We run robotics courses in schools, lend out class sets, and repair what comes back in our own workshop.
We need a mecanum-wheel camera robot car that pupils aged ten and up can program and drive on a classroom floor.

1. Volume is 4,000 cars a year. Aim for a cost of €70 each, assembled, without the computer and the cells.
2. It drives forwards, sideways and diagonally, and spins on the spot. It reaches at least 0.25 m/s forwards on a hard floor and climbs a wedge of 1 in 5 forwards.
3. With the camera level, it fits a storage tray of 210 x 180 x 155 mm. Ready to run, it weighs at most 1.0 kg.
4. It carries the computer for which our lessons are written: 85 x 56 mm, four 2.7 mm holes on 58 x 49 mm, 40-pin header, 5 V. The USB ports stay reachable.
5. It runs for one hour at an average of 13 W on the protected 18650 cells that we already charge (3.7 V, 1,800 mAh, 18.6 x 68 mm). Cells are changed by hand, without tools.
6. Its camera gives 480 lines. It can be aimed over at least 160 degrees from side to side, and from 25 degrees down to 90 degrees up.
7. It follows dark tape 25 mm wide on a light floor, and measures the distance to obstacles ahead.
8. One switch, worked by a finger from outside, cuts the power to all drives. Teachers use it as well as pupils.
9. The front takes our accessories, which have M3 holes 8 mm apart.
10. Our workshop can exchange any motor, servo, sensor or wheel roller with hand tools and without soldering.
11. Use is indoors and dry, with dust, knocks and careless handling.

The designer's answer:

**What a 1 kg car asks of its wheels**

At the mass limit the car weighs 9.8 N. On an uneven floor it may stand on two diagonal wheels, so each wheel must bear 4.9 N.

The wedge sets the drive. The slope pulls with 9.8 × 0.196 = 1.92 N, which is 1.92 × 0.0325 / 4 = 0.0156 N m at each 65 mm wheel. I double this for roller and gear drag, to 0.031 N m.

Energy is 13 W for one hour, or 13 Wh.

**Fitting it all in the tray**

| Choice | Taken | Alternative | Why the alternative loses |
|---|---|---|---|
| Gear ratio | 1:120, 0.04 N m continuous | 1:48, same motor | 0.04 × 48/120 = 0.016 N m, half of what the wedge needs |
| Cells | two in series, 13.3 Wh | one | 6.7 Wh, half an hour |
| | | three abreast | about 60 mm wide; the gearboxes leave 51.4 mm |
| Boards | expansion board stacked on the computer | end to end | 85 + 65 mm, plus a 67.5 mm sensor housing, makes 217.5 mm; the tray has 210 |
| Camera | on the sensor housing, in front | on the rear cover | 101 + 58.8 = 160 mm high; the tray has 155 |
| Body | folded sheet | moulded shells | a mould for each of six pieces, to be paid off by 4,000 cars a year |

The cost aim decides the last row. It also decides for stock brushed gear motors without encoders, and stock micro servos.

The deck lies 49.5 mm above the floor. The motors lie lengthwise inside the chassis walls, with the cells between the rear pair. The wheelbase is 118 mm and the track 131.5 mm.

**Wheels that roll without bumping**

Each wheel has nine rollers at 45 degrees, on a circle of 26 mm radius. Between two rollers, 20 degrees from a roller's middle, the rim of the tyre's end still reaches 27.7 + 4.8 = 32.5 mm from the axle. The handover therefore has no noticeable step.

A roller is a nylon core with a TPE barrel moulded over it, and turns on a 2 mm steel pin. With 4.9 N at mid-span the pin sees 4.9 × 29.6 / 4 = 36 N mm, or 46 MPa, which is little for stainless wire that yields above 200 MPa. The core has 0.4 mm of play at each end, so that it still turns when the nylon swells.

Two hub halves trap the pins. The outer half grips them during assembly and the inner half slips over them. Both halves' pockets open toward the wheel's middle, so the moulds need no slides.

An acetal coupling joins the motor's flatted shaft to a hexagon in the inner half. One long screw holds cap, wheel and coupling on the shaft.

The wheel's middle lies 21.25 mm outside the gearbox. At 4.9 N the nylon shaft carries 104 N mm, about 10 MPa across its flats (section modulus 10 mm³). That bending reverses every turn; the fatigue life must still be worked out. The shaft runs directly in the gearbox walls; that wear stays open, and if a long run shows too much, the coupling needs a bush on the chassis wall.

**Aiming the camera**

The pan servo stands in the housing's roof and turns a U-shaped yoke. The tilt servo sits inside the camera bracket and tilts with it. Its horn is fixed to one cheek of the yoke, and a greased steel sleeve forms the bearing on the other side.

The head weighs about 33 g. Even with all of that at the lens front, tilt needs 0.033 × 9.81 × 0.052 = 0.017 N m; the servo gives 0.05 N m continuously and 0.15 N m stalled. Pan carries no weight on a level floor, so the same servo serves.

Tilt runs from 30 degrees down to 100 up. At 30 down the bracket clears the yoke's floor by 2.2 mm.

**Seeing the tape and the wall**

Four infrared probes hang 8.9 mm above the floor. The inner pair, 15 mm apart, both see a 25 mm tape; the outer pair, 63 mm apart, see the floor beside it. At the foot of the wedge the surface rises 5.2 mm below the probes' front, which leaves 3.7 mm.

Two 16 mm ultrasonic transducers look out through the housing's front.

**Power and leads**

On the expansion board the cells' current passes a 5 A fuse, a guard against reversed cells and the slide switch. The board makes 5 V for computer, servos and sensors, and drives the motors at up to 6 V. The bridges limit four stalled motors to 0.4 A each; with every drive stalled on flat cells I then estimate 1.6 A for the motors and 2.6 A for the 5 V converter, 4.2 A from the cells. At 0.57 A each it would be 4.9 A, and a long stall could overheat the 5 A plug. Even if a motor takes 0.2 A idling, 0.4 A gives 0.17 × (0.4 − 0.2) / (1 − 0.2) = 0.042 N m, more than the wedge's 0.031. One motor alone gets its full 1 A.

Motor, battery and line-sensor leads rise through three grommeted slots in the deck. The head's two leads lie in a loose loop on the housing's roof and pass through a clip under the cover. All leads plug in at the boards.

**Pieces and how they are made**

| Piece | Material | Process |
|---|---|---|
| Chassis, sensor housing, sensor face, yoke, tilt bracket, cover | aluminium 5052-H32, 1.5 mm | laser-cut, folded, painted |
| Hub halves, hub cap | ABS | injection moulding |
| Coupling | acetal | injection moulding |
| Roller core, tyre | PA6, TPE | moulding, overmoulding |
| Roller pin | stainless steel 304 | wire, cut and chamfered |
| Three circuit boards | FR4 | etched, assembled |

Sheet asks for one thickness, an inside bend radius of 1.5 mm, and some holes drilled after folding. The wheels justify moulds: 36 rollers a car make 144,000 a year.

Motors, servos, camera, cell holder, cooler, posts and screws are bought.

**Building and repairing it**

1. Press nuts and grommets into the chassis; fit posts, motors, line sensor and cell holder.
2. Lay nine rollers in each outer hub half, close it with the inner half and five screws, and fit the wheels in an X pattern.
3. Stack computer, cooler and expansion board.
4. Build the sensor housing with its camera head on the bench, plug in its ultrasonic lead, screw it down, and plug in servos, camera and supply.
5. Fit the cover, then the cells from below.

A wheel comes off with one screw, which uncovers the motor's two screws; for a rear motor the cell holder comes out too. Cells lift out downward on a pull ribbon.

**Check against the brief**

| Need | Verdict |
|---|---|
| 1 Cost | Not costed; to be priced against €70 before release. Folded sheet, stock motors and stock servos serve it |
| 2 Directions, speed | Met: 120 rpm gives 0.41 m/s unloaded, and about 0.31 m/s at full continuous torque, against 0.25; four separate drives and 45-degree rollers give the directions |
| 2 Wedge | Torque met, 0.04 against 0.031 N m; roller drag and grip to be tested |
| 3 Size | Met: 187 x 162 x 139 mm in 210 x 180 x 155 mm |
| 3 Mass | Not yet shown: about 0.9 kg against 1.0 by adding up the pieces; to be weighed. Aluminium cover posts would save 33 g |
| 4 Computer | Met: holes on 58 x 49 mm, 40-pin header, 5 V; USB ports face the open rear |
| 5 One hour | 13.3 Wh / 13 W = 1.02 h, with no reserve; to be tested. At 1.8 A and with age the cells give less, so the buyer must be asked for the same size with more capacity. Cells change without tools |
| 6 Camera | Met: 480 lines, 180 degrees of pan (160 asked), 30 down to 100 up (25 and 90 asked) |
| 7 Tape, distance | Layout met; sensing to be tested |
| 8 Switch | Met: it cuts all drives. The knob lies 16.5 mm below the roof, so the fingertip must pass the window. A large man's is about 20 mm wide, and a 15 mm window would stop it; this one is 22 mm wide over the knob, and costs none of the roof's accessory holes |
| 9 Accessories | Met: three holes in a row, 8 mm apart; their nuts go in with the line sensor off |
| 10 Repairs | Met; sensors are exchanged as whole boards, and the tilt servo needs a new cable tie |
| 11 Handling | To be tested; a knock's load on the motor shafts and the pan servo's bush is to be worked out first |

Trade-offs that remain:
- There are no encoders, so dead-reckoned paths drift.
- There are no brakes; gear friction alone holds the car.
- Only software keeps the tilt range, and the bracket would touch the yoke at about 35 degrees down; the microcontroller must be made to refuse such angles from pupils' programs.
- The pan servo's own bush takes every knock on the camera; if the sum shows that it can't, the yoke needs its own bearing on the housing.
- The limit of 0.4 A that spares the 5 A fuse, plug and socket also makes the car start and push more weakly than its four motors could.
- The motor drivers' pins and current trip must be checked against their data sheet before boards are ordered.

design.py (build123d, millimetres) builds the pieces and their assembly, and ends with product, the parts list, where each made piece names the folder of its shop programs. Its other words: bodies: what moves as one, the first standing still; joins: how the copies of a body hold; joints: a tree, each at 0 in the pose drawn; rolls: how it runs on the floor; cables: drawn only; order: each copy with the way it comes from, and how far; show: about six seconds of the product at work; along: threaded on before the wire is fixed; bends: pressed aside as the other moves; yearly: how many are made in a year; spec: the ratings, loads, sizes and flows of such a product; drives: what moves each axis; tools: tool points with their payload. Part 1 of 3:

FILE: design.py
"""Mecanum-wheel camera car: four gear motors, a pan-tilt camera, an ultrasonic and a line sensor, a computer and its expansion board."""
import functools
import math

from build123d import *

# The car's left is +x and it drives toward -y.

# ---- Sheet metal
T = 1.5
BEND_R = 1.5  # the least that 5052 bears
BEND_OUT = BEND_R + T
RELIEF = 1.5
GRID = 8  # building-brick grid of the accessory holes
CLEAR = {1.6: 1.8, 2: 2.2, 2.5: 2.7, 3: 3.4, 4: 4.3}  # clearance holes by thread
CLINCH_HOLE, CLINCH_SHANK, CLINCH_D, CLINCH_H = 4.2, 0.9, 6.3, 1.5  # M3 self-clinching nut
PITCH = {1.6: 0.35, 2: 0.4, 2.5: 0.45, 3: 0.5, 4: 0.7, 12: 0.5}  # the last is the lens mount's fine thread

# ---- Running gear
WIDTH = 162
WHEELBASE = 118
WHEEL_D = 65
WHEEL_W = 30.5
AXLE_Z = WHEEL_D / 2
WHEEL_X = (WIDTH - WHEEL_W) / 2
ROLLERS = 9
ROLLER_ANGLE = 45
ROLLER_CIRCLE = 26  # radius to the middle of each pin
TYRE_L, TYRE_END_D = 27, 9.9
CORE_L, CORE_D, CORE_END_D, CORE_BORE = 28.8, 7.8, 7.4, 2.2
ROLLER_PLAY, ROLLER_CLEAR = 0.4, 0.9  # at each end, with room for the nylon core to swell, and all round the barrel
PIN_D, PIN_L, PIN_CHAMFER = 2, 34, 0.2
# The outer half's pockets grip the pins, so that the rollers stay put while the wheel is open; the inner half's slip over them
POCKET_GRIP, POCKET_SLIP = PIN_D - 0.08, PIN_D + 0.08  # widths at the pin
POCKET_PLAY, POCKET_END_PLAY, POCKET_THROAT, POCKET_LEAD = 0.06, 0.1, 9.7, 15  # below its throat a pocket flares by so many degrees
HUB_PARTING = 11
# One lobe of the hub's rim, level by level: height above the wheel's middle, then points (outward, along the rim).
# The tips stay 1.3 inside the tread; the rollers' play, the tyres' squash and a degree of camber take 0.9 of that on a laden car.
LOBE = [
    (HUB_PARTING, [(23.2, 4.6), (24.0, 7.1), (27.1, 7.8), (28.9, 10.1), (28.3, 13.0), (25.9, 15.1), (22.4, 16.3), (18.6, 17.3)]),
    (12.5, [(22.4, 4.8), (23.2, 7.4), (26.8, 8.2), (28.6, 10.2), (28.0, 12.8), (25.6, 14.8), (22.0, 15.8), (18.0, 16.5)]),
    (13.8, [(21.0, 5.2), (21.8, 8.0), (25.9, 9.0), (27.8, 10.6), (27.6, 12.6), (25.2, 14.3), (21.0, 15.0), (16.8, 15.5)]),
    (14.8, [(19.0, 5.8), (19.4, 9.2), (23.2, 10.3), (24.8, 11.1), (24.7, 12.0), (22.8, 12.8), (19.0, 13.6), (15.1, 14.1)]),
]
RING_R, DISH_R = 19.2, 17.9  # the flat ring on each face, and the dish inside it
SEAT_R, SEAT_H, DRUM_R = 15, 3, 17
HUB_FLOOR, HUB_WALL = 6.5, 1.8
HOLLOW = [(20.4, 7), (20, 12.2), (19, 13), (18.2, 13), (18.2, 16)]  # the rim is cored from inside
HUB_SCREWS, HUB_SCREW_R = 5, 10.3
BOSS_D, BOSS_SPIGOT, WELL_D, WELL_FLOOR = 4.6, 1, 4.6, 2.6
SOCKET_TOP, SOCKET_FLOOR, SOCKET_BACK, DRIVE_AF = 10.5, 4.5, 2.5, 7  # the coupling's hexagon socket
CAP_H, CAP_SPOKES, CAP_BORE, CAP_PLAY, CAP_LEAD = 5.5, 5, 5, 0.4, 0.5
CAP_FLOOR, CAP_SLEEVE_D, CAP_GAP = 1.4, 7.4, 0.3  # the disc stands clear of the hub, so that the screw clamps the sleeve
CAP_Z = HUB_FLOOR + CAP_GAP
CAP_RIM_R, CAP_SPOKE, CAP_FORK = 12.4, [(0, 1), (6.8, 1), (7.6, 2.3), (13.5, 4.4)], [(8.4, 1.4), (12.2, 2.8)]  # half of a spoke, and of the pocket in its fork
COUPLING_D, COUPLING_COLLAR, COUPLING_GAP = 9, 8, 1
WHEELS = {  # side, end, hand of the rollers, angle of the first roller from the top
    "front left": (1, -1, 1, -6), "rear right": (-1, 1, 1, -10), "front right": (-1, -1, -1, 6), "rear left": (1, 1, -1, 10)}

# ---- TT gear motor, 1:120
GEARBOX_W, GEARBOX_T, GEARBOX_NOSE, GEARBOX_BACK = 22.5, 18.8, 11.2, 26.3
SHAFT_D, SHAFT_FLAT, SHAFT_OUT = 5.4, 3.7, 9
MOTOR_HOLE_X, MOTOR_HOLE_PITCH, MOTOR_PEG_X, MOTOR_HOOK_X = 20.5, 17.5, 11.3, 30
CRADLE_END, CAN_END, MOTOR_END, CRADLE_T, CAN_D, CAN_T = 38.5, 47, 51.5, 17.4, 20.2, 15.1
MOTOR_TAB_Y = 6

# ---- Chassis
DECK_Z, CHASSIS_W, CHASSIS_H = 49.5, 92, 33
APRON_Y, REAR_Y, NOSE, NOSE_W, REAR_LIP = -92.5, 86, 13, 88.2, 8
APRON_HOLE_Z, APRON_HOLE_X, APRON_HOLE_D = 25.6, 4 * GRID, 3.4
POST_X, POST_YS, POST_L, POST_AF = 33, (17, 77), 50, 6
LEAD_SLOT_X, LEAD_SLOT_Y, LEAD_SLOT = 34, 3, (16, 8)
GROMMET_WALL, GROMMET_LIP, GROMMET_LIP_T = 1, 1.2, 0.8
DECK_HOLE_Y, DECK_HOLE_D, DECK_SLOT = 52, 20, (12, 5)
SPARE_HOLE_Y, SPARE_HOLE_PITCH, SPARE_D, SPARE_SLOT_L = 40, 20, 3, 19  # for accessories
SENSOR_SLOT_AT = (3, -20)  # way for the line follower's lead
LEAD_SLOTS = [Location((s * LEAD_SLOT_X, LEAD_SLOT_Y, 0), (0, 0, 90)) for s in (1, -1)] + [Pos(*SENSOR_SLOT_AT)]
SHAFT_HOLE_D, PEG_HOLE_D, HOOK_SLOT = 7, 4.5, (7, 3)  # behind the wheels
COUPLING_X = CHASSIS_W / 2 + COUPLING_GAP
COUPLING_L = WHEEL_X - SOCKET_FLOOR - COUPLING_X
COUPLING_BORE_L = SHAFT_OUT - T - COUPLING_GAP

# ---- Sensor housing and ultrasonic module
HOUSING_W, HOUSING_H, HOUSING_FRONT, HOUSING_REAR = 54.5, 30.5, -76.5, -9
FOOT_X, FOOT_W, FOOT_HOLE, WALL_GAP = 35, 7.5, 3.6, 0.5  # only the feet touch the deck; their wide holes take up four bends
FOOT_YS = (HOUSING_FRONT + FOOT_W / 2, HOUSING_REAR - FOOT_W / 2)
ROOF_Z = DECK_Z + HOUSING_H
ROOF_SCREW_X, ROOF_SCREW_Y = 19.7, -68.3
FACE_GAP, FACE_TAB_X, FACE_TAB_L = 0.4, 13, 13
SONAR_Z, SONAR_PITCH, SONAR_D, SONAR_L, SONAR_HOLE = 61.6, 26, 16, 12.5, 16.6
SONAR_HOLES, SONAR_BOARD, SONAR_PINS_UP = (42, 17.6), (46, 21.6), 8.2
TRANSDUCER_PINS, TRANSDUCER_PIN_D, TRANSDUCER_HOLE = [(0, -5), (0, 5)], 1, 1.3
PCB_T = 1.6
TAIL_L = PCB_T + 1.2  # pins that are soldered through a board

# ---- Micro servo, 21-tooth spline
SERVO_L, SERVO_W, SERVO_AXIS, SERVO_UP, SERVO_DOWN = 22.5, 11.8, 6, 6.8, 15.9
SERVO_EARS, SERVO_EAR_T, SERVO_HOLE_PITCH = 32, 2.5, 28
SERVO_COLLAR_D, SERVO_COLLAR_H, SERVO_HUMP_D, SERVO_HUMP_X = 11.4, 4, 5.4, 6.4
SPLINE_D, SPLINE_TEETH, SPLINE_H = 4.8, 21, 3
SERVO_MID = SERVO_AXIS - SERVO_L / 2
SERVO_HOLES = (SERVO_MID + SERVO_HOLE_PITCH / 2, SERVO_MID - SERVO_HOLE_PITCH / 2)
SERVO_LEAD_Z = 4 - SERVO_DOWN
SERVO_WINDOW_PLAY, SERVO_LEAD_NOTCH = 0.5, (4.6, 1.7)  # the notch passes the servo's lead and lies under its ear
SPLINE_TOP = SERVO_UP + SERVO_COLLAR_H + SPLINE_H
HORN_SEAT, HORN_T, HORN_HUB_D, HORN_HUB_L, HORN_REACH = 14.5, 1.5, 7, 3.2, 15.5  # the seat is the arm's height above the ears
HORN_HOLES = [4.5 + 1.9 * k for k in range(6)]
HORN_SCREW_R, HORN_HUB_HOLE = HORN_HOLES[4], 7.3
HORN_WEB_TOP = SPLINE_TOP - HORN_SEAT + 1

# ---- Head
PAN_Y = -42.2
YOKE_W, YOKE_FOOT, YOKE_SHOULDER, YOKE_TOP, YOKE_H, YOKE_SHOULDER_H = 43, 26, 22.4, 10, 34, 28.5
YOKE_Z = ROOF_Z + HORN_SEAT - T
TILT_H = 24.5  # tilt axis above the yoke's underside
TILT_Z = YOKE_Z + TILT_H
TILT_DOWN = 20
TILT_UP_MOST, TILT_DOWN_MOST = 100, 30  # 130 degrees about the servo's mid-travel, ending short of the yoke's floor
BRACKET_W, BRACKET_FRONT, BRACKET_REAR, BRACKET_TOP, CHEEK_H = 34, 27, 11.5, 21.3, 11.2
CHEEK_CORNER, CHEEK_WAIST_Y = 3.5, -15.5
TILT_SERVO_X = HORN_SEAT - YOKE_W / 2
HEAD_SPACER = BRACKET_W / 2 - T + TILT_SERVO_X - SERVO_EAR_T  # under the camera, and between the tilt servo's ears and the cheek
CAMERA_UP, CAMERA_HOLES, CAMERA_BOARD = 5, 24, (31, 26)
CAMERA_SOCKET_UP = 7
LENS_L, LENS_D = 17.8, 15
PIVOT_D, PIVOT_L, PIVOT_HOLE = 4.5, 5, 4.7  # the pivot screw clamps a sleeve, on which the bracket runs
TIE_Y, TIE_W, TIE_T, TIE_HEAD = -11.5, 2.5, 1, (5, 4.7, 3.6)  # holds the camera's lead on the tilt servo

# ---- Cover
COVER_Z = DECK_Z + POST_L
COVER_W, SKIRT_LEAN, ROOF_W = 79.6, 12, 72.6
COVER_FRONT, COVER_REAR, COVER_NOTCH = -3.5, 86, 11.5
SKIRT = [(3, 0), (74, 0), (74.5, 18), (63, 34), (1, 34), (-1.7, 14), (3, 8)]  # along the car, down the slope
SKIRT_PITCH = 21
SKIRT_WINDOW_DOWN = [(11, 13.5), (26.3, 13.5), (12.8, 28.7)]
SKIRT_WINDOW_UP = [(29.9, 12.3), (17.3, 27.5), (31.7, 27.5)]
ROOF_ROW_Y, ROOF_ROW_PITCH = 7, 20
ROOF_WINDOW = [(12, 13.5), (28.8, 13.5), (28.8, 22), (34, 22), (34, 61.5), (12, 61.5)]  # passes a large finger over the switch's knob; narrower beside the post
NOTCH_MOUTH, NOTCH_FLOOR = 44, 35

# ---- Computer (Raspberry Pi 4 outline) and expansion board (HAT outline); u runs rearward, v to the right
PI_L, PI_W, PI_T, PI_EDGE, PI_HOLES = 85, 56, 1.4, 3.5, (58, 49)
PI_Y, PI_SPACER, HAT_SPACER, HAT_L = -1, 8, 10, 65
PI_Z = DECK_Z + PI_SPACER
HAT_Z = PI_Z + PI_T + HAT_SPACER
PI_HOLES_UV = [(PI_EDGE + i * PI_HOLES[0], PI_EDGE + j * PI_HOLES[1]) for i in (0, 1) for j in (0, 1)]
PI_HOLES_XY = [(PI_W / 2 - v, PI_Y + u) for u, v in PI_HOLES_UV]
HEADER_AT, HEADER_PITCH, HEADER_BASE, HEADER_HOLE = (32.5, 52.5), 2.54, 2.5, 1
PROCESSOR_AT, PROCESSOR_H, USB_VS, USB_END = (29, 32.5), 2.4, (9, 27), 87.5
I2C_PORTS = [(7.6, 16 + 12.8 * k) for k in range(3)]  # the back of each socket
GPIO_PORTS = [(16, 15.5), (16, 21.5)]
MOTOR_PORTS = [(26.5, 13), (33.5, 19), (33.5, 13), (26.5, 19)]  # in the order of WHEELS; the left leads pass in front of the switch
BUS_PORTS = [(49, 11), (49, 16.8)]
SERVO_PORTS = [(60, 11 + HEADER_PITCH * k) for k in range(4)] + [(49, 21.5 + HEADER_PITCH * k) for k in range(2)]
JACK_AT, JACK_AXIS, JACK_BODY = (11, 0), 3.3, (6, 11)
JACK_LUGS = [Location((0, 10.2, 0)), Location((0, 5, 0)), Location((-2.7, 7.4, 0), (0, 0, 90))]  # centre pin, sleeve and the sleeve's break contact
JACK_LUG, JACK_SLOT = (2, 0.4), (2.6, 0.8)
SWITCH_AT, SWITCH_BODY, SWITCH_PITCH = (28, 4.6), (17, 7.5, 9), 4.7
SWITCH_PINS, SWITCH_PIN, SWITCH_HOLE = [(k * SWITCH_PITCH, 0) for k in (-1, 0, 1)], (0.8, 1.3), 1.8  # off, common and on
# Wire-to-board sockets: pins, pitch, length, thickness, depth
SPOX_4, PH_2, PH_3, PICO_4 = (4, 2.5, 12.4, 4.9, 5.9), (2, 2, 5.9, 4.5, 6), (3, 2, 7.9, 4.5, 6), (4, 1.25, 7, 3.2, 4.2)
SOCKET_BASE, PLUG_PROUD, PLUG_GRIP, SERVO_PLUG_H = 1.2, 2, 0.04, 14
SPOX_PIN_D, SPOX_HOLE = 0.7, 1

# ---- Line follower, under the nose
LINE_Y, LINE_POST_L = -89.5, 30
LINE_Z = DECK_Z - T - LINE_POST_L
LINE_BAR, LINE_STEM, LINE_L = (74, 13.4), 24, 42
LINE_HOLE_YS = (16.7, 16.7 + GRID)
PROBE_XS, PROBE_Y, PROBE = (-31.5, -7.5, 7.5, 31.5), 4.4, (5, 6.6, 7.5)
LINE_SOCKET_Y = 35

# ---- Two 18650 cells under the deck
HOLDER, HOLDER_Y, HOLDER_FLOOR, HOLDER_HOLES = (40.4, 77, 20), 44.5, 2, [(0, -25), (0, 25)]
CELL_D, CELL_L, CELL_PITCH, CELL_BARB = 18.6, 68, 19.6, 0.4  # with their protection boards
EYELET_D = 2.5
CELL_PLUS = HOLDER[1] / 2 - 2.5  # where the plus pole touches its contact
CELL_UP = HOLDER_FLOOR + CELL_D / 2
CONTACT_FREE, CONTACT_WIRE = 9, 0.7  # the coil is 4.3 long behind a cell; at 1.6 N/mm it presses with 7.5 N, 18 times the cell's weight
RIBBON_W, RIBBON_T, RIBBON_TAB = 12, 0.25, 30  # pull ribbon; its tab ends so far from the holder's back, just inside the chassis

# ---- Leads, and the heights at which they run under the cover
WIRE_D, POWER_WIRE_D, USB_D = 1.1, 1.6, 2.6
MOTOR_LEAD_Z, FAN_RUN_Z, SERVO_RUN_Z = 84.7, 77, 93.5
TIED_Z = (SERVO_W + USB_D) / 2  # the camera's lead, above the tilt axis
CLIP_AT, CLIP, CLIP_WALL = (-2 * GRID, ROOF_ROW_Y + ROOF_ROW_PITCH), (12, 10), 1.2  # holds the head's two leads under the roof
USB_RUN_Z = COVER_Z - CLIP_WALL - USB_D / 2

UP = (Align.CENTER, Align.CENTER, Align.MIN)
DOWN = (Align.CENTER, Align.CENTER, Align.MAX)
SIDES = (1, -1)

# Holes of the sheet pieces that are drilled or tapped after bending: diameter, mouth, direction into the sheet
CLINCH_HOLES = [(CLINCH_HOLE, (s * FOOT_X, y, 0), (0, 0, -1)) for s in SIDES for y in FOOT_YS] + [(CLINCH_HOLE, (-x, HOLDER_Y + y, 0), (0, 0, -1)) for x, y in HOLDER_HOLES]
TAB_HOLES = [(CLINCH_HOLE, (s * ROOF_SCREW_X, ROOF_SCREW_Y - HOUSING_FRONT, HOUSING_H - T), (0, 0, -1)) for s in SIDES]
PAN_SERVO_HOLES = [(CLEAR[2], (0, PAN_Y - SERVO_HOLES[1], HOUSING_H), (0, 0, -1))]
YOKE_TAPS = [(1.6, (-YOKE_W / 2, 0, TILT_H - HORN_SCREW_R), (1, 0, 0))] + [(1.6, (s * HORN_SCREW_R, 0, 0), (0, 0, 1)) for s in SIDES]


def polar(r, angle):
    return r * math.cos(math.radians(angle)), r * math.sin(math.radians(angle))


def both_sides(half):
    """A symmetric outline from its +x half."""
    return half + [(-x, *rest) for x, *rest in reversed(half)]


def outline(points, radius=0):
    """A polygon; a third number on a point is that corner's own radius."""
    with BuildSketch() as shape:
        Polygon(*[p[:2] for p in points], align=None)
        for p in points:
            if r := p[2] if len(p) > 2 else radius:
                fillet(shape.vertices().sort_by_distance(p[:2])[0], r)
    face = shape.face()
    return face if face.normal_at().Z > 0 else -face


def fold(*points):
    """The section of a folded sheet. The points run clockwise along its outside."""
    skin = [Vector(p) for p in points]
    inward = [(b - a).normalized().cross(Vector(0, 0, 1)) for a, b in zip(skin, skin[1:])]
    inside = [p + (m + n) * (T / (1 + m.dot(n))) for p, m, n in zip(skin, inward[:1] + inward, inward + inward[-1:])]
    bends = [0] + [1] * (len(skin) - 2) + [0]
    return outline([(p.X, p.Y, radius * bend) for side, radius in ((skin, BEND_OUT), (inside[::-1], BEND_R)) for p, bend in zip(side, bends)])


def jig_holes(holes):
    """What a list of holes takes out of the sheet; threads are at their major diameter."""
    return [Solid.make_cylinder(d / 2, T, Plane(at, z_dir=way)) for d, at, way in holes]


def turned(*points):
    """A section (radius, height) to revolve about z."""
    return Plane.XZ * outline(points)


# ================================================================ Sheet pieces
def make_chassis():
    """Channel with a sloping nose, an apron and a rear lip. The deck's top is z = 0."""
    half, foot, knee = CHASSIS_W / 2, -CHASSIS_H, APRON_Y + NOSE
    walls_from, walls_to = knee + BEND_OUT, REAR_Y - BEND_OUT - RELIEF
    axle = AXLE_Z - DECK_Z
    with BuildPart() as chassis:
        with BuildSketch(Plane.XZ):
            add(fold((-half, foot), (-half, 0), (half, 0), (half, foot)))
        extrude(amount=100, both=True)
        with BuildSketch(Plane.YZ):  # the walls' outline
            add(outline([(APRON_Y + 0.5, foot, 2), (REAR_Y, foot, 5), (REAR_Y, -BEND_OUT - 0.5), (walls_to, -BEND_OUT - 0.5), (walls_to, 1), (walls_from, 1),
                         (walls_from, -BEND_OUT - 0.5), (knee - BEND_OUT, -BEND_OUT - 0.5), (APRON_Y + 0.5, -NOSE, 2)]))
        extrude(amount=half + 1, both=True, mode=Mode.INTERSECT)
        with BuildSketch(Plane.YZ):  # nose and apron
            add(fold((APRON_Y, foot), (APRON_Y, -NOSE), (knee, 0), (walls_from - RELIEF, 0)))
        extrude(amount=NOSE_W / 2, both=True)
        fillet(chassis.edges().filter_by(Axis.Y).group_by(Axis.Z)[0].filter_by(lambda e: e.length < 2), 3)
        with Locations((0, walls_from - RELIEF / 2, 0)):
            Box(CHASSIS_W - 2 * BEND_OUT - 1, RELIEF, T, align=DOWN)
        with BuildSketch(Plane.YZ):  # rear lip
            add(fold((walls_to, 0), (REAR_Y, 0), (REAR_Y, -REAR_LIP)))
        extrude(amount=half - BEND_OUT - RELIEF, both=True)
        with BuildSketch(Plane.XZ.offset(-APRON_Y)):  # accessory holes
            with Locations((0, APRON_HOLE_Z - DECK_Z)):
                with GridLocations(GRID, 0, 3, 1):
                    Circle(APRON_HOLE_D / 2)
                with GridLocations(2 * APRON_HOLE_X, GRID, 2, 2):
                    Circle(APRON_HOLE_D / 2)
        extrude(amount=-T, mode=Mode.SUBTRACT)
        with BuildSketch(Plane.YZ):  # seats of the four TT motors
            for end in SIDES:
                with Locations((end * WHEELBASE / 2, axle)):
                    Circle(SHAFT_HOLE_D / 2)
                    with Locations((-end * MOTOR_PEG_X, 0)):
                        Circle(PEG_HOLE_D / 2)
                    with Locations((-end * MOTOR_HOLE_X, 0)), GridLocations(0, MOTOR_HOLE_PITCH, 1, 2):
                        Circle(CLEAR[3] / 2)
                    with Locations((-end * MOTOR_HOOK_X, 0)):
                        SlotOverall(*HOOK_SLOT, rotation=90)
            with Locations((0, axle)):  # H-shaped opening for accessories
                Rectangle(2 * GRID, SPARE_D)
                with GridLocations(2 * GRID, 0, 2, 1):
                    SlotOverall(SPARE_SLOT_L, SPARE_D, rotation=90)
        extrude(amount=half, both=True, mode=Mode.SUBTRACT)
        with BuildSketch():  # the deck
            with Locations(*[(s * POST_X, y) for s in SIDES for y in POST_YS], *[(s * GRID, LINE_Y + LINE_HOLE_YS[1]) for s in SIDES]):
                Circle(CLEAR[4] / 2)
            with Locations(*PI_HOLES_XY):
                Circle(CLEAR[2.5] / 2)
            with Locations((0, DECK_HOLE_Y)):
                Circle(DECK_HOLE_D / 2)
                with GridLocations(5 * GRID, 0, 2, 1):
                    SlotOverall(*DECK_SLOT, rotation=90)
            with Locations((0, SPARE_HOLE_Y)), GridLocations(SPARE_HOLE_PITCH, 0, 2, 1):
                Circle(SPARE_D / 2)
            with Locations(*LEAD_SLOTS):
                SlotOverall(*LEAD_SLOT)
        extrude(amount=-T, mode=Mode.SUBTRACT)
        add(jig_holes(CLINCH_HOLES), mode=Mode.SUBTRACT)
    return chassis.part


def make_sensor_housing():
    """Hood on four feet that carries the pan servo. It stands on z = 0."""
    half, notch = HOUSING_W / 2, FOOT_W + RELIEF
    with BuildPart() as housing:
        with BuildSketch(Plane.XZ.offset(-HOUSING_FRONT)):
            add(fold((-half, WALL_GAP), (-half, HOUSING_H), (half, HOUSING_H), (half, WALL_GAP)))
        extrude(amount=HOUSING_FRONT - HOUSING_REAR)
        with Locations((0, HOUSING_FRONT + notch / 2, 0), (0, HOUSING_REAR - notch / 2, 0)):  # bend reliefs
            Box(HOUSING_W + 2, notch, BEND_OUT + 1, align=UP, mode=Mode.SUBTRACT)
        with BuildPart(mode=Mode.PRIVATE) as foot:
            with BuildSketch(Plane.XZ):
                add(fold((FOOT_X, 0), (half - T, 0), (half - T, BEND_OUT + 1)))
            extrude(amount=FOOT_W / 2, both=True)
            with Locations((FOOT_X, 0)):
                Cylinder(FOOT_W / 2, T, align=UP)
                Hole(FOOT_HOLE / 2)
        with Locations(*[Location((0, y, 0), (0, 0, turn)) for y in FOOT_YS for turn in (0, 180)]):
            add(foot.part)
        with BuildSketch(Plane.XY.offset(HOUSING_H)):
            with Locations((0, PAN_Y - SERVO_MID)):
                Rectangle(SERVO_W + SERVO_WINDOW_PLAY, SERVO_L + SERVO_WINDOW_PLAY)  # micro servo window
            with Locations((0, PAN_Y - SERVO_AXIS)):  # notch for its lead, which runs on as the front screw's slot
                Rectangle(SERVO_LEAD_NOTCH[0], 2 * SERVO_LEAD_NOTCH[1])
                SlotCenterToCenter(2 * (SERVO_HOLES[0] - SERVO_AXIS), CLEAR[2], rotation=90)
            with Locations((0, ROOF_SCREW_Y)), GridLocations(2 * ROOF_SCREW_X, 0, 2, 1):
                Circle(CLEAR[3] / 2)
        extrude(amount=-T, mode=Mode.SUBTRACT)
        add(jig_holes(PAN_SERVO_HOLES), mode=Mode.SUBTRACT)
    return housing.part


def make_sensor_face():
    """Front plate of the housing, with two tabs under the roof. Its front is y = 0, the deck z = 0."""
    half, top, eyes = HOUSING_W / 2 - T - FACE_GAP, HOUSING_H - T, SONAR_Z - DECK_Z
    root, tab_end = top - BEND_OUT - 0.8, HOUSING_W / 2 - BEND_OUT
    with BuildPart() as face:
        with BuildSketch(Plane.XZ):
            add(outline(both_sides([(half, FACE_GAP, 2), (half, root), (FACE_TAB_X - RELIEF / 2, root), (FACE_TAB_X - RELIEF / 2, top - 0.2, 0.8)])))
            with Locations((0, eyes)):
                with GridLocations(SONAR_PITCH, 0, 2, 1):
                    Circle(SONAR_HOLE / 2, mode=Mode.SUBTRACT)
                with GridLocations(*SONAR_HOLES, 2, 2):
                    Circle(CLEAR[1.6] / 2, mode=Mode.SUBTRACT)
                with Locations((0, SONAR_PINS_UP)):
                    SlotOverall(11.5, 3.5, mode=Mode.SUBTRACT)  # room for the socket's pins
        extrude(amount=-T)
        for x in (FACE_TAB_X + RELIEF / 2, -tab_end):
            with BuildSketch(Plane.YZ.offset(x)):
                add(fold((0, root), (0, top), (FACE_TAB_L, top)))
            extrude(amount=tab_end - FACE_TAB_X - RELIEF / 2)
        add(jig_holes(TAB_HOLES), mode=Mode.SUBTRACT)
    return face.part


def make_pan_yoke():
    """U that turns on the pan servo. Its underside is z = 0."""
    half = YOKE_W / 2
    with BuildPart() as yoke:
        with BuildSketch(Plane.XZ):
            add(fold((half, YOKE_H), (half, 0), (-half, 0), (-half, YOKE_H)))
        extrude(amount=YOKE_FOOT / 2, both=True)
        with BuildSketch(Plane.YZ):
            add(outline(both_sides([(YOKE_FOOT / 2, -1), (YOKE_FOOT / 2, BEND_OUT + 0.5), (YOKE_SHOULDER / 2, YOKE_SHOULDER_H, 1), (YOKE_TOP / 2, YOKE_H, 1)])))
        extrude(amount=half + 1, both=True, mode=Mode.INTERSECT)
        with Locations(Plane.XY, Plane((-half, 0, TILT_H), z_dir=(1, 0, 0))):  # for the horns' hubs
            Cylinder(HORN_HUB_HOLE / 2, T, align=UP, mode=Mode.SUBTRACT)
        with Locations(Plane((half, 0, TILT_H), z_dir=(-1, 0, 0))):  # for the pivot screw
            Cylinder(CLEAR[3] / 2, T, align=UP, mode=Mode.SUBTRACT)
        add(jig_holes(YOKE_TAPS), mode=Mode.SUBTRACT)
    return yoke.part


def make_tilt_bracket():
    """U that carries the camera and the tilt servo. The tilt axis is x."""
    half, knee = BRACKET_W / 2, -BRACKET_FRONT + BEND_OUT + 0.8
    with BuildPart() as bracket:
        with BuildSketch():
            add(fold((half, BRACKET_REAR), (half, -BRACKET_FRONT), (-half, -BRACKET_FRONT), (-half, BRACKET_REAR)))
        extrude(amount=BRACKET_TOP, both=True)
        with BuildSketch(Plane.YZ):
            add(outline([(-BRACKET_FRONT - 1, -CHEEK_H), (BRACKET_REAR - CHEEK_CORNER, -CHEEK_H, 1), (BRACKET_REAR, CHEEK_CORNER - CHEEK_H, 1), (BRACKET_REAR, CHEEK_H - CHEEK_CORNER, 1),
                         (BRACKET_REAR - CHEEK_CORNER, CHEEK_H, 1), (CHEEK_WAIST_Y, CHEEK_H, 1.5), (knee + 0.6, BRACKET_TOP, 1), (-BRACKET_FRONT - 1, BRACKET_TOP)]))
        extrude(amount=half + 1, both=True, mode=Mode.INTERSECT)
        with BuildSketch(Plane.XZ.offset(BRACKET_FRONT)):
            with Locations((0, CAMERA_UP)):
                with GridLocations(CAMERA_HOLES, CAMERA_HOLES, 2, 2):
                    Circle(CLEAR[2] / 2)
                with Locations((0, CAMERA_SOCKET_UP)):
                    SlotOverall(15, 7)  # for the camera's lead
        extrude(amount=-T, mode=Mode.SUBTRACT)
        with BuildSketch(Plane.YZ.offset(-half)):  # the servo's collar and ear screws
            Circle(SERVO_COLLAR_D / 2 + 0.25)
            with Locations((-SERVO_HUMP_X / 2, 0)):
                SlotCenterToCenter(SERVO_HUMP_X, SERVO_HUMP_D + 0.6)
            with Locations(*[(y, 0) for y in SERVO_HOLES]):
                Circle(CLEAR[2] / 2)
        extrude(amount=T, mode=Mode.SUBTRACT)
        with BuildSketch(Plane.YZ.offset(half)):
            Circle(PIVOT_HOLE / 2)  # runs on the pivot sleeve
        extrude(amount=-T, mode=Mode.SUBTRACT)
    return bracket.part


def make_rear_cover():
    """Roof over the boards with two leaning skirts. The roof's underside is z = 0."""
    half, ears = COVER_W / 2, ROOF_W / 2
    lean = Vector(math.sin(math.radians(SKIRT_LEAN)), 0, -math.cos(math.radians(SKIRT_LEAN)))
    slope = Plane((half, 0, T), x_dir=(0, 1, 0), z_dir=Vector(0, 1, 0).cross(lean))
    front, rear, root = SKIRT[0][0], SKIRT[1][0], 4
    rows = [ROOF_ROW_Y + ROOF_ROW_PITCH * k for k in range(4)]
    with BuildPart() as cover:
        with BuildSketch(Plane.XZ.offset(-front)):
            add(fold((ears, T), (half, T), (half + root * lean.X, T + root * lean.Z)))
        extrude(amount=front - rear)
        with BuildSketch(slope):
            add(outline([(front, root), (rear, root), *[(*p, 3) for p in SKIRT[2:]]]))
            for corners, count in ((SKIRT_WINDOW_DOWN, 3), (SKIRT_WINDOW_UP, 2)):
                with Locations(*[(k * SKIRT_PITCH, 0) for k in range(count)]):
                    add(outline(corners, 0.6), mode=Mode.SUBTRACT)
        extrude(amount=T)
        mirror(about=Plane.YZ)
        with BuildSketch():
            add(outline(both_sides([(ears - 4, COVER_FRONT, 3), (ears, front - 1, 1), (ears, COVER_REAR, 1), (NOTCH_MOUTH / 2, COVER_REAR, 2), (NOTCH_FLOOR / 2, COVER_REAR - COVER_NOTCH, 2)])))
            with Locations(*[(s * POST_X, y) for s in SIDES for y in POST_YS]):
                Circle(CLEAR[4] / 2, mode=Mode.SUBTRACT)
            with Locations(*[(k * GRID, y) for k in (-3, -1, 1) for y in rows], (3 * GRID, rows[0]), (3 * GRID, rows[-1])):
                Circle(APRON_HOLE_D / 2, mode=Mode.SUBTRACT)
            with Locations(*[(-2 * GRID, y + ROOF_ROW_PITCH / 2) for y in rows[:-1]]):
                SlotCenterToCenter(2 * GRID, APRON_HOLE_D, mode=Mode.SUBTRACT)
            add(outline(ROOF_WINDOW, 2), mode=Mode.SUBTRACT)  # over the power switch and the keys
        extrude(amount=T)
    return cover.part


# ================================================================ Wheels: z is the axle, z = 0 the wheel's middle
def rim_level(z, points):
    """The lobed rim's outline at one height."""
    ring = [Vector(*p, z).rotate(Axis.Z, 360 / ROLLERS * k) for k in range(ROLLERS) for p in points]
    return Face(Wire([Edge.make_spline(ring, periodic=True, parameters=list(range(len(ring) + 1)))]))


def rim_levels(upper):
    """The rim's outlines from its widest level to the face, or to the underside."""
    return [rim_level(z, points) for z, points in LOBE] if upper else [rim_level(2 * HUB_PARTING - z, points) for z, points in LOBE[:3]]


def pin_pocket(width):
    """Slot for the end of a pin: a roof along the pin, a stop for its tip, and three walls that flare at the mouth."""
    along, across = Vector(polar(1, ROLLER_ANGLE)), Vector(polar(1, ROLLER_ANGLE + 90))
    corner = along * (PIN_L / 2 + POCKET_END_PLAY) + across * (PIN_D / 2 + POCKET_PLAY)
    back = (along * (PIN_L / 2) - across * (PIN_D / 2 - PIN_CHAMFER)).X + POCKET_PLAY
    mouth, top, draft = 7, 13.5, 0.02
    flare = (POCKET_THROAT - mouth) * math.tan(math.radians(POCKET_LEAD))
    with BuildPart() as pocket:
        with BuildSketch(Plane.XY.offset(mouth)), Locations((ROLLER_CIRCLE, back + draft + flare)):
            RectangleRounded(width + 2 * (draft + flare), 3 * back / 4, 0.6 + flare, align=(Align.CENTER, Align.MAX))
        extrude(amount=POCKET_THROAT - mouth, taper=POCKET_LEAD)
        extrude(pocket.faces().sort_by(Axis.Z)[-1], amount=top - POCKET_THROAT, taper=0.6)
        with BuildSketch(Plane.YZ.offset(ROLLER_CIRCLE)):
            add(outline([(p.X, p.Y) for p in (corner, corner - along * 6, corner - along * 6 - across * 6, corner - across * 6)]))
        extrude(amount=width, both=True, mode=Mode.INTERSECT)
    return pocket.part


@functools.cache
def roller_rooms(pocket):
    """What each roller and the end of its pin take out of a lobe; the room follows the barrel, and both are open toward the wheel's middle."""
    along, end = Vector(0, *polar(1, ROLLER_ANGLE)), CORE_L / 2 + ROLLER_PLAY
    crown = WHEEL_D / 2 - ROLLER_CIRCLE
    with BuildPart() as room:
        for far in (0, end / 2, end):
            r = crown - (crown - TYRE_END_D / 2) * (2 * far / TYRE_L) ** 2 + ROLLER_CLEAR
            with BuildSketch(Plane(Vector(ROLLER_CIRCLE, 0, 0) + along * far, x_dir=(1, 0, 0), z_dir=along)):
                with BuildLine():
                    ThreePointArc((-r, 0), (0, -r), (r, 0))
                    Polyline((r, 0), (r + 0.5, 9), (-r - 0.5, 9), (-r, 0))
                make_face()
        loft()
        add(pin_pocket(pocket))
    return [room.part.solid().rotate(Axis.Z, 360 / ROLLERS * k) for k in range(ROLLERS)]


def hub_dish():
    """The section of a hub half's face, from the ring down to the floor."""
    face = WHEEL_W / 2
    return [(RING_R + 0.5, face - 0.8), (RING_R, face), (DISH_R, face), (SEAT_R + 0.3, CAP_Z + CAP_H), (SEAT_R, HUB_FLOOR + SEAT_H), (SEAT_R, HUB_FLOOR), (0, HUB_FLOOR)]


def hub_hollow():
    return turned((0, HOLLOW[0][1]), *HOLLOW, (0, HOLLOW[-1][1]))


@functools.cache
def hub_shell(pocket):
    """What all hub halves share: lobed rim with the pins' pockets, dish and drum. Right-handed."""
    under = HUB_FLOOR - HUB_WALL
    with BuildPart() as shell:
        loft(rim_levels(True))
        loft(rim_levels(False))
        revolve(hub_hollow(), mode=Mode.SUBTRACT)
        add(roller_rooms(pocket), mode=Mode.SUBTRACT)
        revolve(turned(*hub_dish(), (0, under), (SEAT_R + 0.2, under), (SEAT_R + 0.3, 0), (DRUM_R - 0.1, 0), (DRUM_R + 0.1, 11.5), (18.9, 13.4), (RING_R + 0.3, 13.4)))
    return shell.part


def outer_hub(hand):
    under = HUB_FLOOR - HUB_WALL
    with BuildPart() as hub:
        add(hub_shell(POCKET_GRIP))
        with PolarLocations(HUB_SCREW_R, HUB_SCREWS), Locations((0, 0, -BOSS_SPIGOT)):  # bosses, whose ends locate the inner half
            Cone(BOSS_D / 2, BOSS_D / 2 + 0.1, under + BOSS_SPIGOT, align=UP)
            Cone(0.92, 0.85, under + BOSS_SPIGOT + 0.4, align=UP, mode=Mode.SUBTRACT)
        Cone(CAP_SLEEVE_D / 2 + 1.4, CAP_SLEEVE_D / 2 + 1.5, under, align=UP)  # guides the cap's sleeve
        Cone(CAP_SLEEVE_D / 2 + 0.25, CAP_SLEEVE_D / 2 + 0.15, HUB_FLOOR, align=UP, mode=Mode.SUBTRACT)
        with BuildSketch():  # key that clocks the halves
            with Locations((-(SEAT_R + DRUM_R + 0.2) / 2, 0)):
                Rectangle(1.3, 3)
        extrude(amount=-1.2, taper=2)
        if hand < 0:
            mirror(about=Plane.XZ, mode=Mode.REPLACE)
    return hub.part


def hub_socket():
    """The hexagon that the coupling drives."""
    with BuildPart() as socket:
        with BuildSketch(Plane.XY.offset(SOCKET_TOP)):
            RegularPolygon(DRIVE_AF / 2 + 0.08, 6, major_radius=False)
        extrude(amount=SOCKET_FLOOR - SOCKET_TOP, taper=0.7)
    return socket.part


def inner_hub(hand):
    under = HUB_FLOOR - HUB_WALL
    with BuildPart() as hub:
        add(hub_shell(POCKET_SLIP))
        with PolarLocations(HUB_SCREW_R, HUB_SCREWS):  # wells for the five screws
            Cone(WELL_D / 2 + 1.1, WELL_D / 2 + 1.2, under, align=UP)
            Cone(BOSS_D / 2 + 0.15, BOSS_D / 2 + 0.08, BOSS_SPIGOT, align=UP, mode=Mode.SUBTRACT)
            Cylinder(1.2, WELL_FLOOR, align=UP, mode=Mode.SUBTRACT)
            with Locations((0, 0, WELL_FLOOR)):
                Cone(WELL_D / 2, WELL_D / 2 + 0.1, HUB_FLOOR - WELL_FLOOR, align=UP, mode=Mode.SUBTRACT)
        revolve(turned((0, SOCKET_BACK), (5.3, SOCKET_BACK), (5.5, under + 1), (5.3, SOCKET_TOP), (0, SOCKET_TOP)))
        add(hub_socket(), mode=Mode.SUBTRACT)
        revolve(turned((0, SOCKET_TOP), (4.3, SOCKET_TOP), (3.3, SOCKET_TOP - 1), (0, SOCKET_TOP - 1)), mode=Mode.SUBTRACT)  # lead-in
        Cylinder(1.3, SOCKET_TOP, align=UP, mode=Mode.SUBTRACT)
        with BuildSketch():  # notch for the key
            with Locations((-(SEAT_R + DRUM_R) / 2, 0)):
                Rectangle(3, 3.3)
        extrude(amount=1.5, taper=2, mode=Mode.SUBTRACT)
        if hand < 0:
            mirror(about=Plane.XZ, mode=Mode.REPLACE)
    return hub.part


def make_outer_hub_a():
    return outer_hub(1)


def make_outer_hub_b():
    return outer_hub(-1)


def make_inner_hub_a():
    return inner_hub(1)


def make_inner_hub_b():
    return inner_hub(-1)


def core_skin():
    """The section of a roller core's outside."""
    return [(CORE_END_D / 2, -CORE_L / 2), (CORE_D / 2, 0), (CORE_END_D / 2, CORE_L / 2)]


def make_roller_core():
    """Nylon sleeve that runs on the pin; its belly keys the tyre."""
    mouth = CORE_BORE / 2 + 0.13  # draft
    with BuildPart() as core:
        revolve(turned((mouth + 0.3, -CORE_L / 2), *core_skin(), (mouth + 0.3, CORE_L / 2), (mouth, CORE_L / 2 - 0.3), (CORE_BORE / 2, 0), (mouth, 0.3 - CORE_L / 2)))
    return core.part


def make_roller_tyre():
    """Barrel whose crown follows the wheel's circle."""
    with BuildPart() as tyre:
        with BuildSketch(Plane.XZ):
            with BuildLine():
                ThreePointArc((TYRE_END_D / 2, -TYRE_L / 2), (WHEEL_D / 2 - ROLLER_CIRCLE, 0), (TYRE_END_D / 2, TYRE_L / 2))
                Polyline((TYRE_END_D / 2, TYRE_L / 2), (0, TYRE_L / 2), (0, -TYRE_L / 2), (TYRE_END_D / 2, -TYRE_L / 2))
            make_face()
        revolve()
        revolve(turned((0, -CORE_L / 2), *core_skin(), (0, CORE_L / 2)), mode=Mode.SUBTRACT)
    return tyre.part


def make_roller_pin():
    with BuildPart() as pin:
        Cylinder(PIN_D / 2, PIN_L)
        chamfer(pin.edges().filter_by(GeomType.CIRCLE), PIN_CHAMFER)
    return pin.part


def make_hub_cap():
    """Disc with five forked spokes in the outer dish. The wheel's screw clamps its sleeve."""
    r, hub, foot = SEAT_R - CAP_PLAY / 2, CAP_BORE / 2 + 1, -CAP_Z - SOCKET_BACK
    with BuildPart() as cap:
        revolve(turned((1.3, foot), (CAP_SLEEVE_D / 2 - 0.15, foot, 0.5), (CAP_SLEEVE_D / 2, 0), (r - 0.4, 0), (r, CAP_LEAD), (r - 0.1, CAP_H), (8, CAP_H), (hub, CAP_H - 2.2), (hub - 0.1, CAP_H - 1.6),
                       (CAP_BORE / 2, CAP_H - 1.6), (CAP_BORE / 2 - 0.15, foot + CAP_FLOOR), (1.3, foot + CAP_FLOOR)))
        with BuildSketch(Plane.XY.offset(CAP_H)):
            Circle(CAP_RIM_R)
            Circle(hub + 0.2, mode=Mode.SUBTRACT)
            with PolarLocations(0, CAP_SPOKES):
                add(outline([(r, -y) for r, y in CAP_SPOKE] + CAP_SPOKE[::-1]), mode=Mode.SUBTRACT)
            with PolarLocations(0, CAP_SPOKES):
                add(outline([(r, -y) for r, y in CAP_FORK] + CAP_FORK[::-1]))
        extrude(amount=CAP_FLOOR - CAP_H, taper=1.5, mode=Mode.SUBTRACT)
    return cap.part


def double_d(play=0):
    """The section of a TT motor's shaft."""
    with BuildSketch() as section:
        Circle((SHAFT_D + play) / 2)
        Rectangle(SHAFT_FLAT + play, 2 * SHAFT_D, mode=Mode.INTERSECT)
    return section.sketch


def make_wheel_coupling():
    """Sleeve from the TT motor's flatted shaft to the hub's hexagon."""
    with BuildPart() as coupling:
        Cone(COUPLING_D / 2 - 0.15, COUPLING_D / 2, COUPLING_COLLAR, align=UP)
        with BuildSketch(Plane.XY.offset(COUPLING_COLLAR)):
            RegularPolygon(DRIVE_AF / 2, 6, major_radius=False)
        extrude(amount=COUPLING_L - COUPLING_COLLAR, taper=0.7)
        revolve(turned((3.2, COUPLING_L), (5, COUPLING_L - 1.8), (5, COUPLING_L)), mode=Mode.SUBTRACT)  # lead-in
        extrude(double_d(0.2), amount=COUPLING_BORE_L, taper=0.6, mode=Mode.SUBTRACT)
        Cone(1.25, 1.4, COUPLING_L, align=UP, mode=Mode.SUBTRACT)
    return coupling.part


def port_pins(seat):
    """Where the pins of a keyed four-pin socket meet its board. With the keyway at the socket's +y, pin 1 is at its +x."""
    pins, pitch, *_ = SPOX_4
    return [tuple((seat * Pos(pitch * ((pins - 1) / 2 - k), 0, SOCKET_BASE)).position)[:2] for k in range(pins)]


def make_expansion_board():
    with BuildPart() as board:
        with BuildSketch():
            RectangleRounded(HAT_L, PI_W, 3, align=Align.MIN)
            with Locations(*PI_HOLES_UV):
                Circle(CLEAR[2.5] / 2, mode=Mode.SUBTRACT)
            with Locations(SWITCH_AT), Locations(*SWITCH_PINS):
                Circle(SWITCH_HOLE / 2, mode=Mode.SUBTRACT)
            with Locations(JACK_AT), Locations(*JACK_LUGS):
                SlotOverall(*JACK_SLOT, mode=Mode.SUBTRACT)
            with Locations(*[pin for seat in GPIO_SEATS for pin in port_pins(seat)]):
                Circle(SPOX_HOLE / 2, mode=Mode.SUBTRACT)
            with Locations(HEADER_AT), GridLocations(HEADER_PITCH, HEADER_PITCH, 20, 2):
                Circle(HEADER_HOLE / 2, mode=Mode.SUBTRACT)
        extrude(amount=PCB_T)
    return board.part

def make_ultrasonic_board():
    """The transducers stand on its underside, the other parts on top."""
    with BuildPart() as board:
        with BuildSketch():
            RectangleRounded(*SONAR_BOARD, 1)
            with GridLocations(*SONAR_HOLES, 2, 2):
                Circle(CLEAR[1.6] / 2, mode=Mode.SUBTRACT)
            with GridLocations(SONAR_PITCH, 0, 2, 1), Locations(*TRANSDUCER_PINS):
                Circle(TRANSDUCER_HOLE / 2, mode=Mode.SUBTRACT)
            with Locations(*port_pins(SONAR_SEAT)):
                Circle(SPOX_HOLE / 2, mode=Mode.SUBTRACT)
        extrude(amount=PCB_T)
    return board.part


def make_line_follower_board():
    """T-shaped; the front edge is y = 0 and the probes hang from the underside."""
    with BuildPart() as board:
        with BuildSketch():
            add(outline(both_sides([(LINE_BAR[0] / 2, 0), (LINE_BAR[0] / 2, LINE_BAR[1]), (LINE_STEM / 2, LINE_BAR[1]), (LINE_STEM / 2, LINE_L)]), 3))
            with Locations(*[(s * GRID, y) for s in SIDES for y in LINE_HOLE_YS]):
                Circle(CLEAR[4] / 2, mode=Mode.SUBTRACT)
        extrude(amount=PCB_T)
    return board.part


# ================================================================ Bought units
# TT gear motor: the face that bears on the wall is z = 0, the shaft points to +z, the motor lies at -x
def can_section(d, flats):
    with BuildSketch() as section:
        Circle(d / 2)
        Rectangle(d + 1, flats, mode=Mode.INTERSECT)
    return section.sketch


def motor_plane(x):
    return Plane((-x, 0, -GEARBOX_T / 2), x_dir=(0, 1, 0), z_dir=(-1, 0, 0))


def make_gearbox():
    with BuildPart() as box:
        with BuildSketch():
            add(outline([(-GEARBOX_BACK, -GEARBOX_W / 2), (GEARBOX_NOSE, -GEARBOX_W / 2, 4.5), (GEARBOX_NOSE, GEARBOX_W / 2, 4.5), (-GEARBOX_BACK, GEARBOX_W / 2)]))
            with Locations((-MOTOR_HOLE_X, 0)), GridLocations(0, MOTOR_HOLE_PITCH, 1, 2):
                Circle(1.55, mode=Mode.SUBTRACT)
        extrude(amount=-GEARBOX_T)
        with BuildSketch(motor_plane(GEARBOX_BACK)):  # cradle round the can
            add(can_section(GEARBOX_W - 0.3, CRADLE_T))
            add(can_section(CAN_D, CAN_T), mode=Mode.SUBTRACT)
        extrude(amount=CRADLE_END - GEARBOX_BACK)
        with Locations(*[(-MOTOR_HOOK_X, 0, -GEARBOX_T / 2 + s * (CRADLE_T / 2 + 0.9)) for s in SIDES]):
            Box(2, 3, 1.8)  # hooks for the strap
        with BuildSketch(Plane.XY.offset(-GEARBOX_T / 2)):  # front lug
            with Locations((GEARBOX_NOSE, 0)):
                SlotOverall(11.6, 5.4)
            with Locations((GEARBOX_NOSE + 3.1, 0)):
                Circle(1.5, mode=Mode.SUBTRACT)
        extrude(amount=1.5, both=True)
        with Locations((-MOTOR_PEG_X, 0)):
            Cylinder(2, 2, align=UP)
        Cylinder(SHAFT_D / 2 + 0.05, GEARBOX_T - 1, align=DOWN, mode=Mode.SUBTRACT)
        with Locations((-GEARBOX_BACK + 2.2, 0, -GEARBOX_T)), GridLocations(0, GEARBOX_W - 5, 1, 2):  # wells of the two screws that close the case
            Cylinder(1.5, 3, align=UP, mode=Mode.SUBTRACT)
    return box.part


def make_motor_can():
    with BuildPart() as can:
        with BuildSketch(motor_plane(GEARBOX_BACK)):
            add(can_section(CAN_D, CAN_T))
        extrude(amount=CAN_END - GEARBOX_BACK)
    return can.part


def make_motor_end_cap():
    with BuildPart() as cap:
        with BuildSketch(motor_plane(CAN_END)):
            add(can_section(CAN_D, CAN_T))
        extrude(amount=MOTOR_END - CAN_END)
        with Locations(motor_plane(MOTOR_END)):
            Cylinder(4, 1, align=UP)  # rear bush
            with GridLocations(2 * MOTOR_TAB_Y, 0, 2, 1):
                Box(0.5, 2.2, 2.2, align=UP)  # solder tabs
    return cap.part


def make_motor_strap():
    start, end = MOTOR_HOOK_X - 2.5, MOTOR_END + 1
    with BuildPart() as strap:
        with Locations(motor_plane(start)):
            Box(5.4, CRADLE_T + 1, end - start + 0.5, align=UP)
            Box(5.4, CRADLE_T, end - start, align=UP, mode=Mode.SUBTRACT)
        with Locations(motor_plane(MOTOR_HOOK_X)):
            Box(3, CRADLE_T + 1, 2, mode=Mode.SUBTRACT)
    return strap.part


def make_motor_shaft():
    with BuildPart() as shaft:
        Cylinder(SHAFT_D / 2, GEARBOX_T - 1.2, align=DOWN)
        extrude(double_d(), amount=SHAFT_OUT)
        with Locations((0, 0, SHAFT_OUT)):
            Hole(0.9, 8)
    return shaft.part


# Micro servo: the ears' underside is z = 0, the output is z, the long end lies at -x
def spline_section():
    return outline([polar(SPLINE_D / 2 - 0.25 * (k % 2), 180 / SPLINE_TEETH * k) for k in range(2 * SPLINE_TEETH)])


def make_servo_case():
    with BuildPart() as case:
        with BuildSketch(Plane.XY.offset(-SERVO_DOWN)), Locations((SERVO_MID, 0)):
            RectangleRounded(SERVO_L, SERVO_W, 0.5)
        extrude(amount=SERVO_DOWN + SERVO_UP)
        with BuildSketch(), Locations((SERVO_MID, 0)):
            RectangleRounded(SERVO_EARS, SERVO_W, 0.5)
            with GridLocations(SERVO_HOLE_PITCH, 0, 2, 1):
                Circle(1.05, mode=Mode.SUBTRACT)
            with GridLocations(SERVO_EARS, 0, 2, 1):
                Rectangle(SERVO_EARS - SERVO_HOLE_PITCH, 1, mode=Mode.SUBTRACT)
        extrude(amount=SERVO_EAR_T)
        with BuildSketch(Plane.XY.offset(SERVO_UP)):
            Circle(SERVO_COLLAR_D / 2)
            with Locations((-SERVO_HUMP_X / 2, 0)):
                SlotCenterToCenter(SERVO_HUMP_X, SERVO_HUMP_D)
        extrude(amount=SERVO_COLLAR_H)
        with Locations((0, 0, SERVO_UP + SERVO_COLLAR_H)):
            Hole(SPLINE_D / 2 + 0.05, 6)
    return case.part


def make_servo_output():
    with BuildPart() as output:
        with Locations((0, 0, SPLINE_TOP - SPLINE_H)):
            Cylinder(SPLINE_D / 2, 5.9, align=DOWN)
        with BuildSketch(Plane.XY.offset(SPLINE_TOP)):
            add(spline_section())
        extrude(amount=-SPLINE_H)
        with Locations((0, 0, SPLINE_TOP)):
            Hole(1, 5.5)
    return output.part


def horn(arms):
    """The arm's underside is z = 0 and the hub points down; the arms lie along y."""
    with BuildPart() as lever:
        with BuildSketch():
            Circle(HORN_HUB_D / 2)
            with PolarLocations(0, arms):
                add(outline(both_sides([(HORN_HUB_D / 2 - 0.4, 0), (1.9, HORN_REACH, 1.8)])))
                with Locations(*[(0, r) for r in HORN_HOLES if r != HORN_SCREW_R]):
                    Circle(0.4, mode=Mode.SUBTRACT)
                with Locations((0, HORN_SCREW_R)):
                    Circle(0.85, mode=Mode.SUBTRACT)
        extrude(amount=HORN_T)
        Cylinder(HORN_HUB_D / 2, HORN_HUB_L, align=DOWN)
        with BuildSketch(Plane.XY.offset(SPLINE_TOP - HORN_SEAT)):
            add(spline_section())
        extrude(amount=-HORN_HUB_L, mode=Mode.SUBTRACT)
        with Locations((0, 0, HORN_T)):
            CounterBoreHole(CLEAR[2] / 2, 2.3, HORN_T - HORN_WEB_TOP)
    return lever.part


def make_pan_horn():
    return horn(2)


def make_tilt_horn():
    return horn(1)


# USB camera: the board's back is z = 0 and it looks along +z
def make_camera_board():
    with BuildPart() as board:
        with BuildSketch():
            Rectangle(*CAMERA_BOARD)
            with GridLocations(CAMERA_HOLES, CAMERA_HOLES + 2, 2, 2):
                SlotCenterToCenter(2, CLEAR[2], rotation=90, mode=Mode.SUBTRACT)
        extrude(amount=PCB_T)
        with BuildSketch(Plane.XY.offset(PCB_T)):  # M12 lens holder
            Rectangle(14, 14)
            SlotOverall(22, 4)
            with GridLocations(18, 0, 2, 1):
                Circle(0.8, mode=Mode.SUBTRACT)
        extrude(amount=3.5)
        with Locations((0, 0, PCB_T)):
            Cylinder(6.9, 7, align=UP)
        with Locations((0, 0, PCB_T + 7)):
            Hole(6, 4)
        with Locations((0, -4, 0)):
            Box(7, 7, 1, align=DOWN)  # USB controller
    return board.part


def make_camera_lens():
    r = LENS_D / 2
    with BuildPart() as lens:
        revolve(turned((0, 3), (6, 3), (6, 12), (r + 0.4, 12), (r + 0.4, 13.3), (r - 0.8, 13.3), (r - 0.8, 14.2), (r, 14.2), (r, LENS_L, 1.2), (4.8, LENS_L), (4.8, LENS_L - 1.5), (0, LENS_L - 1.5)))
    return lens.part


def make_camera_glass():
    with BuildPart() as glass:
        with BuildSketch(Plane.XZ):
            with BuildLine():
                Polyline((0, LENS_L + 0.3), (0, LENS_L - 1.5), (4.8, LENS_L - 1.5), (4.8, LENS_L - 0.5))
                TangentArc((0, LENS_L + 0.3), (4.8, LENS_L - 0.5), tangent=(1, 0))
            make_face()
        revolve()
    return glass.part


# 16 mm ultrasonic transducer with a light guide: it stands on z = 0
def make_transducer_can():
    r = SONAR_D / 2
    with BuildPart() as can:
        revolve(turned((r - 1.2, 0), (r, 0), (r, SONAR_L - 0.8), (r - 1.2, SONAR_L - 0.8)))
    return can.part


def make_transducer_rim():
    r = SONAR_D / 2
    with BuildPart() as rim:
        revolve(turned((r - 1.2, SONAR_L - 0.8), (r, SONAR_L - 0.8), (r, SONAR_L, 0.4), (r - 1.2, SONAR_L)))
        with BuildSketch(Plane.XY.offset(SONAR_L - 0.7)):  # wire gauze
            with PolarLocations(0, 2, 45, 180), GridLocations(1.8, 0, 7, 1):
                Rectangle(0.14, SONAR_D)
            Circle(r - 1, mode=Mode.INTERSECT)
        extrude(amount=0.14)
    return rim.part


def make_transducer_cone():
    r = SONAR_D / 2 - 1.2
    with BuildPart() as cone:
        revolve(turned((0, 3), (r, 3), (r, SONAR_L - 0.9), (r - 0.5, SONAR_L - 0.9), (r - 0.9, 7.5), (4.2, 7.5), (4, 9.5), (0.8, 8), (0, 8.6)))
        with Locations((0, 0, -TAIL_L)), Locations(*TRANSDUCER_PINS):
            Cylinder(TRANSDUCER_PIN_D / 2, TAIL_L + 3, align=UP)
    return cone.part


def make_line_probe():
    """Reflective infrared pair in its shroud; it stands on z = 0."""
    with BuildPart() as probe:
        Box(*PROBE, align=UP)
        with Locations((0, 0, PROBE[2])), GridLocations(0, 3, 1, 2):
            Hole(1.2, 1)
    return probe.part


# Computer: the board's underside is z = 0 and its corner the origin
def make_computer_board():
    with BuildPart() as board:
        with BuildSketch():
            RectangleRounded(PI_L, PI_W, 3, align=Align.MIN)
            with Locations(*PI_HOLES_UV):
                Circle(CLEAR[2.5] / 2, mode=Mode.SUBTRACT)
        extrude(amount=PI_T)
    return board.part


def make_computer_shells():
    with BuildPart() as shells:
        for v in USB_VS:  # stacked USB-A sockets
            with Locations((USB_END - 8.7, v, PI_T)):
                Box(17.4, 14.5, 16, align=UP)
            with Locations(*[(USB_END - 4.5, v, PI_T + z) for z in (4, 12.4)]):
                Box(9, 12.2, 4.7, mode=Mode.SUBTRACT)
        with Locations((USB_END - 10.6, 45.75, PI_T)):  # RJ45
            Box(21.2, 16, 13.5, align=UP)
        with Locations((USB_END - 7, 45.75, PI_T + 6.5)):
            Box(14, 11.8, 8.5, mode=Mode.SUBTRACT)
        for u, w in ((11.2, 9), (26, 7), (39.5, 7)):  # USB-C and two micro HDMI
            with BuildSketch(Plane.XZ.offset(1.2)), Locations((u, PI_T + 1.6)):
                RectangleRounded(w, 3.2, 1.2)
                RectangleRounded(w - 0.8, 2.4, 0.8, mode=Mode.SUBTRACT)
            extrude(amount=-7.4)
        with Locations((*PROCESSOR_AT, PI_T)):
            Box(15, 15, PROCESSOR_H, align=UP)
        with Locations((12, 42, PI_T)):
            Box(10.5, 13, 1.6, align=UP)  # radio shield
        with Locations((8, PI_W / 2, 0)):
            Box(11.5, 12, 1.4, align=DOWN)  # memory card slot
        with Locations((*HEADER_AT, 0)), GridLocations(HEADER_PITCH, HEADER_PITCH, 20, 2):
            Box(0.7, 0.7, 2, align=DOWN)  # the header's solder tails
        with Locations((USB_END - 16, 45.75, 0)), GridLocations(HEADER_PITCH, HEADER_PITCH, 2, 5):
            Cylinder(0.4, 2, align=DOWN)  # and the RJ45's
    return shells.part


def make_computer_parts():
    with BuildPart() as parts:
        with Locations((*HEADER_AT, PI_T)):
            Box(20 * HEADER_PITCH, 2 * HEADER_PITCH, HEADER_BASE, align=UP)
            with GridLocations(HEADER_PITCH, HEADER_PITCH, 20, 2):
                Box(0.64, 0.64, HEADER_BASE + 6, align=UP)
        with Locations((54, 6, PI_T)):  # audio socket
            Box(7, 12, 6, align=UP)
        with Locations(Plane((54, -2.5, PI_T + 3), z_dir=(0, 1, 0))):
            Cylinder(3, 2.5, align=UP)
            Cylinder(1.8, 12, align=UP, mode=Mode.SUBTRACT)
        with Locations((46.5, 11, PI_T), (4, PI_W / 2, PI_T)):
            Box(3, 21, 5.5, align=UP)  # ribbon sockets
        with Locations((45, 32.5, PI_T)):
            Box(10, 15, 1, align=UP)  # memory
        with Locations((59, 24, PI_T), (59, 38, PI_T), (11, 14, PI_T)):
            Box(7, 7, 1, align=UP)
        with Locations((0, PI_W / 2, -0.2)):
            Box(4.5, 11, 0.8, align=DOWN)  # memory card
    return parts.part


# Low cooler with a blower: it lies on the processor at z = 0
def make_heat_sink():
    with BuildPart() as sink:
        with Locations((6, 0, 0)):
            Box(40, 21, 0.8, align=UP)
        with Locations((-5, 0, 0)), GridLocations(0, 2.5, 1, 9):
            Box(18, 1, 4.2, align=UP)
    return sink.part


def make_cooling_fan():
    with BuildPart() as fan:
        with Locations((15.5, 0, 0.8)):
            Box(21, 21, 3.4, align=UP)
        with BuildSketch(Plane.XY.offset(4.2)), Locations((15.5, 0)):
            Circle(8.5)
            Circle(4, mode=Mode.SUBTRACT)
            with PolarLocations(6, 9):
                Rectangle(6, 0.6, rotation=25, mode=Mode.SUBTRACT)
        extrude(amount=-2.6, mode=Mode.SUBTRACT)
    return fan.part


# Sockets stand on z = 0 with their mouths up; plugs are drawn as they sit in them
def socket(pins, pitch, length, thick, depth):
    with BuildPart() as body:
        Box(length, thick, depth, align=UP)
        with BuildSketch(Plane.XY.offset(depth)):
            Rectangle(length - 1.2, thick - 1.2)
            with Locations((0, thick / 2)):
                Rectangle(pitch, 2)  # keyway
            with GridLocations(pitch, 0, pins, 1):
                Rectangle(0.5, 0.5, mode=Mode.SUBTRACT)
        extrude(amount=SOCKET_BASE - depth, mode=Mode.SUBTRACT)
    return body.part
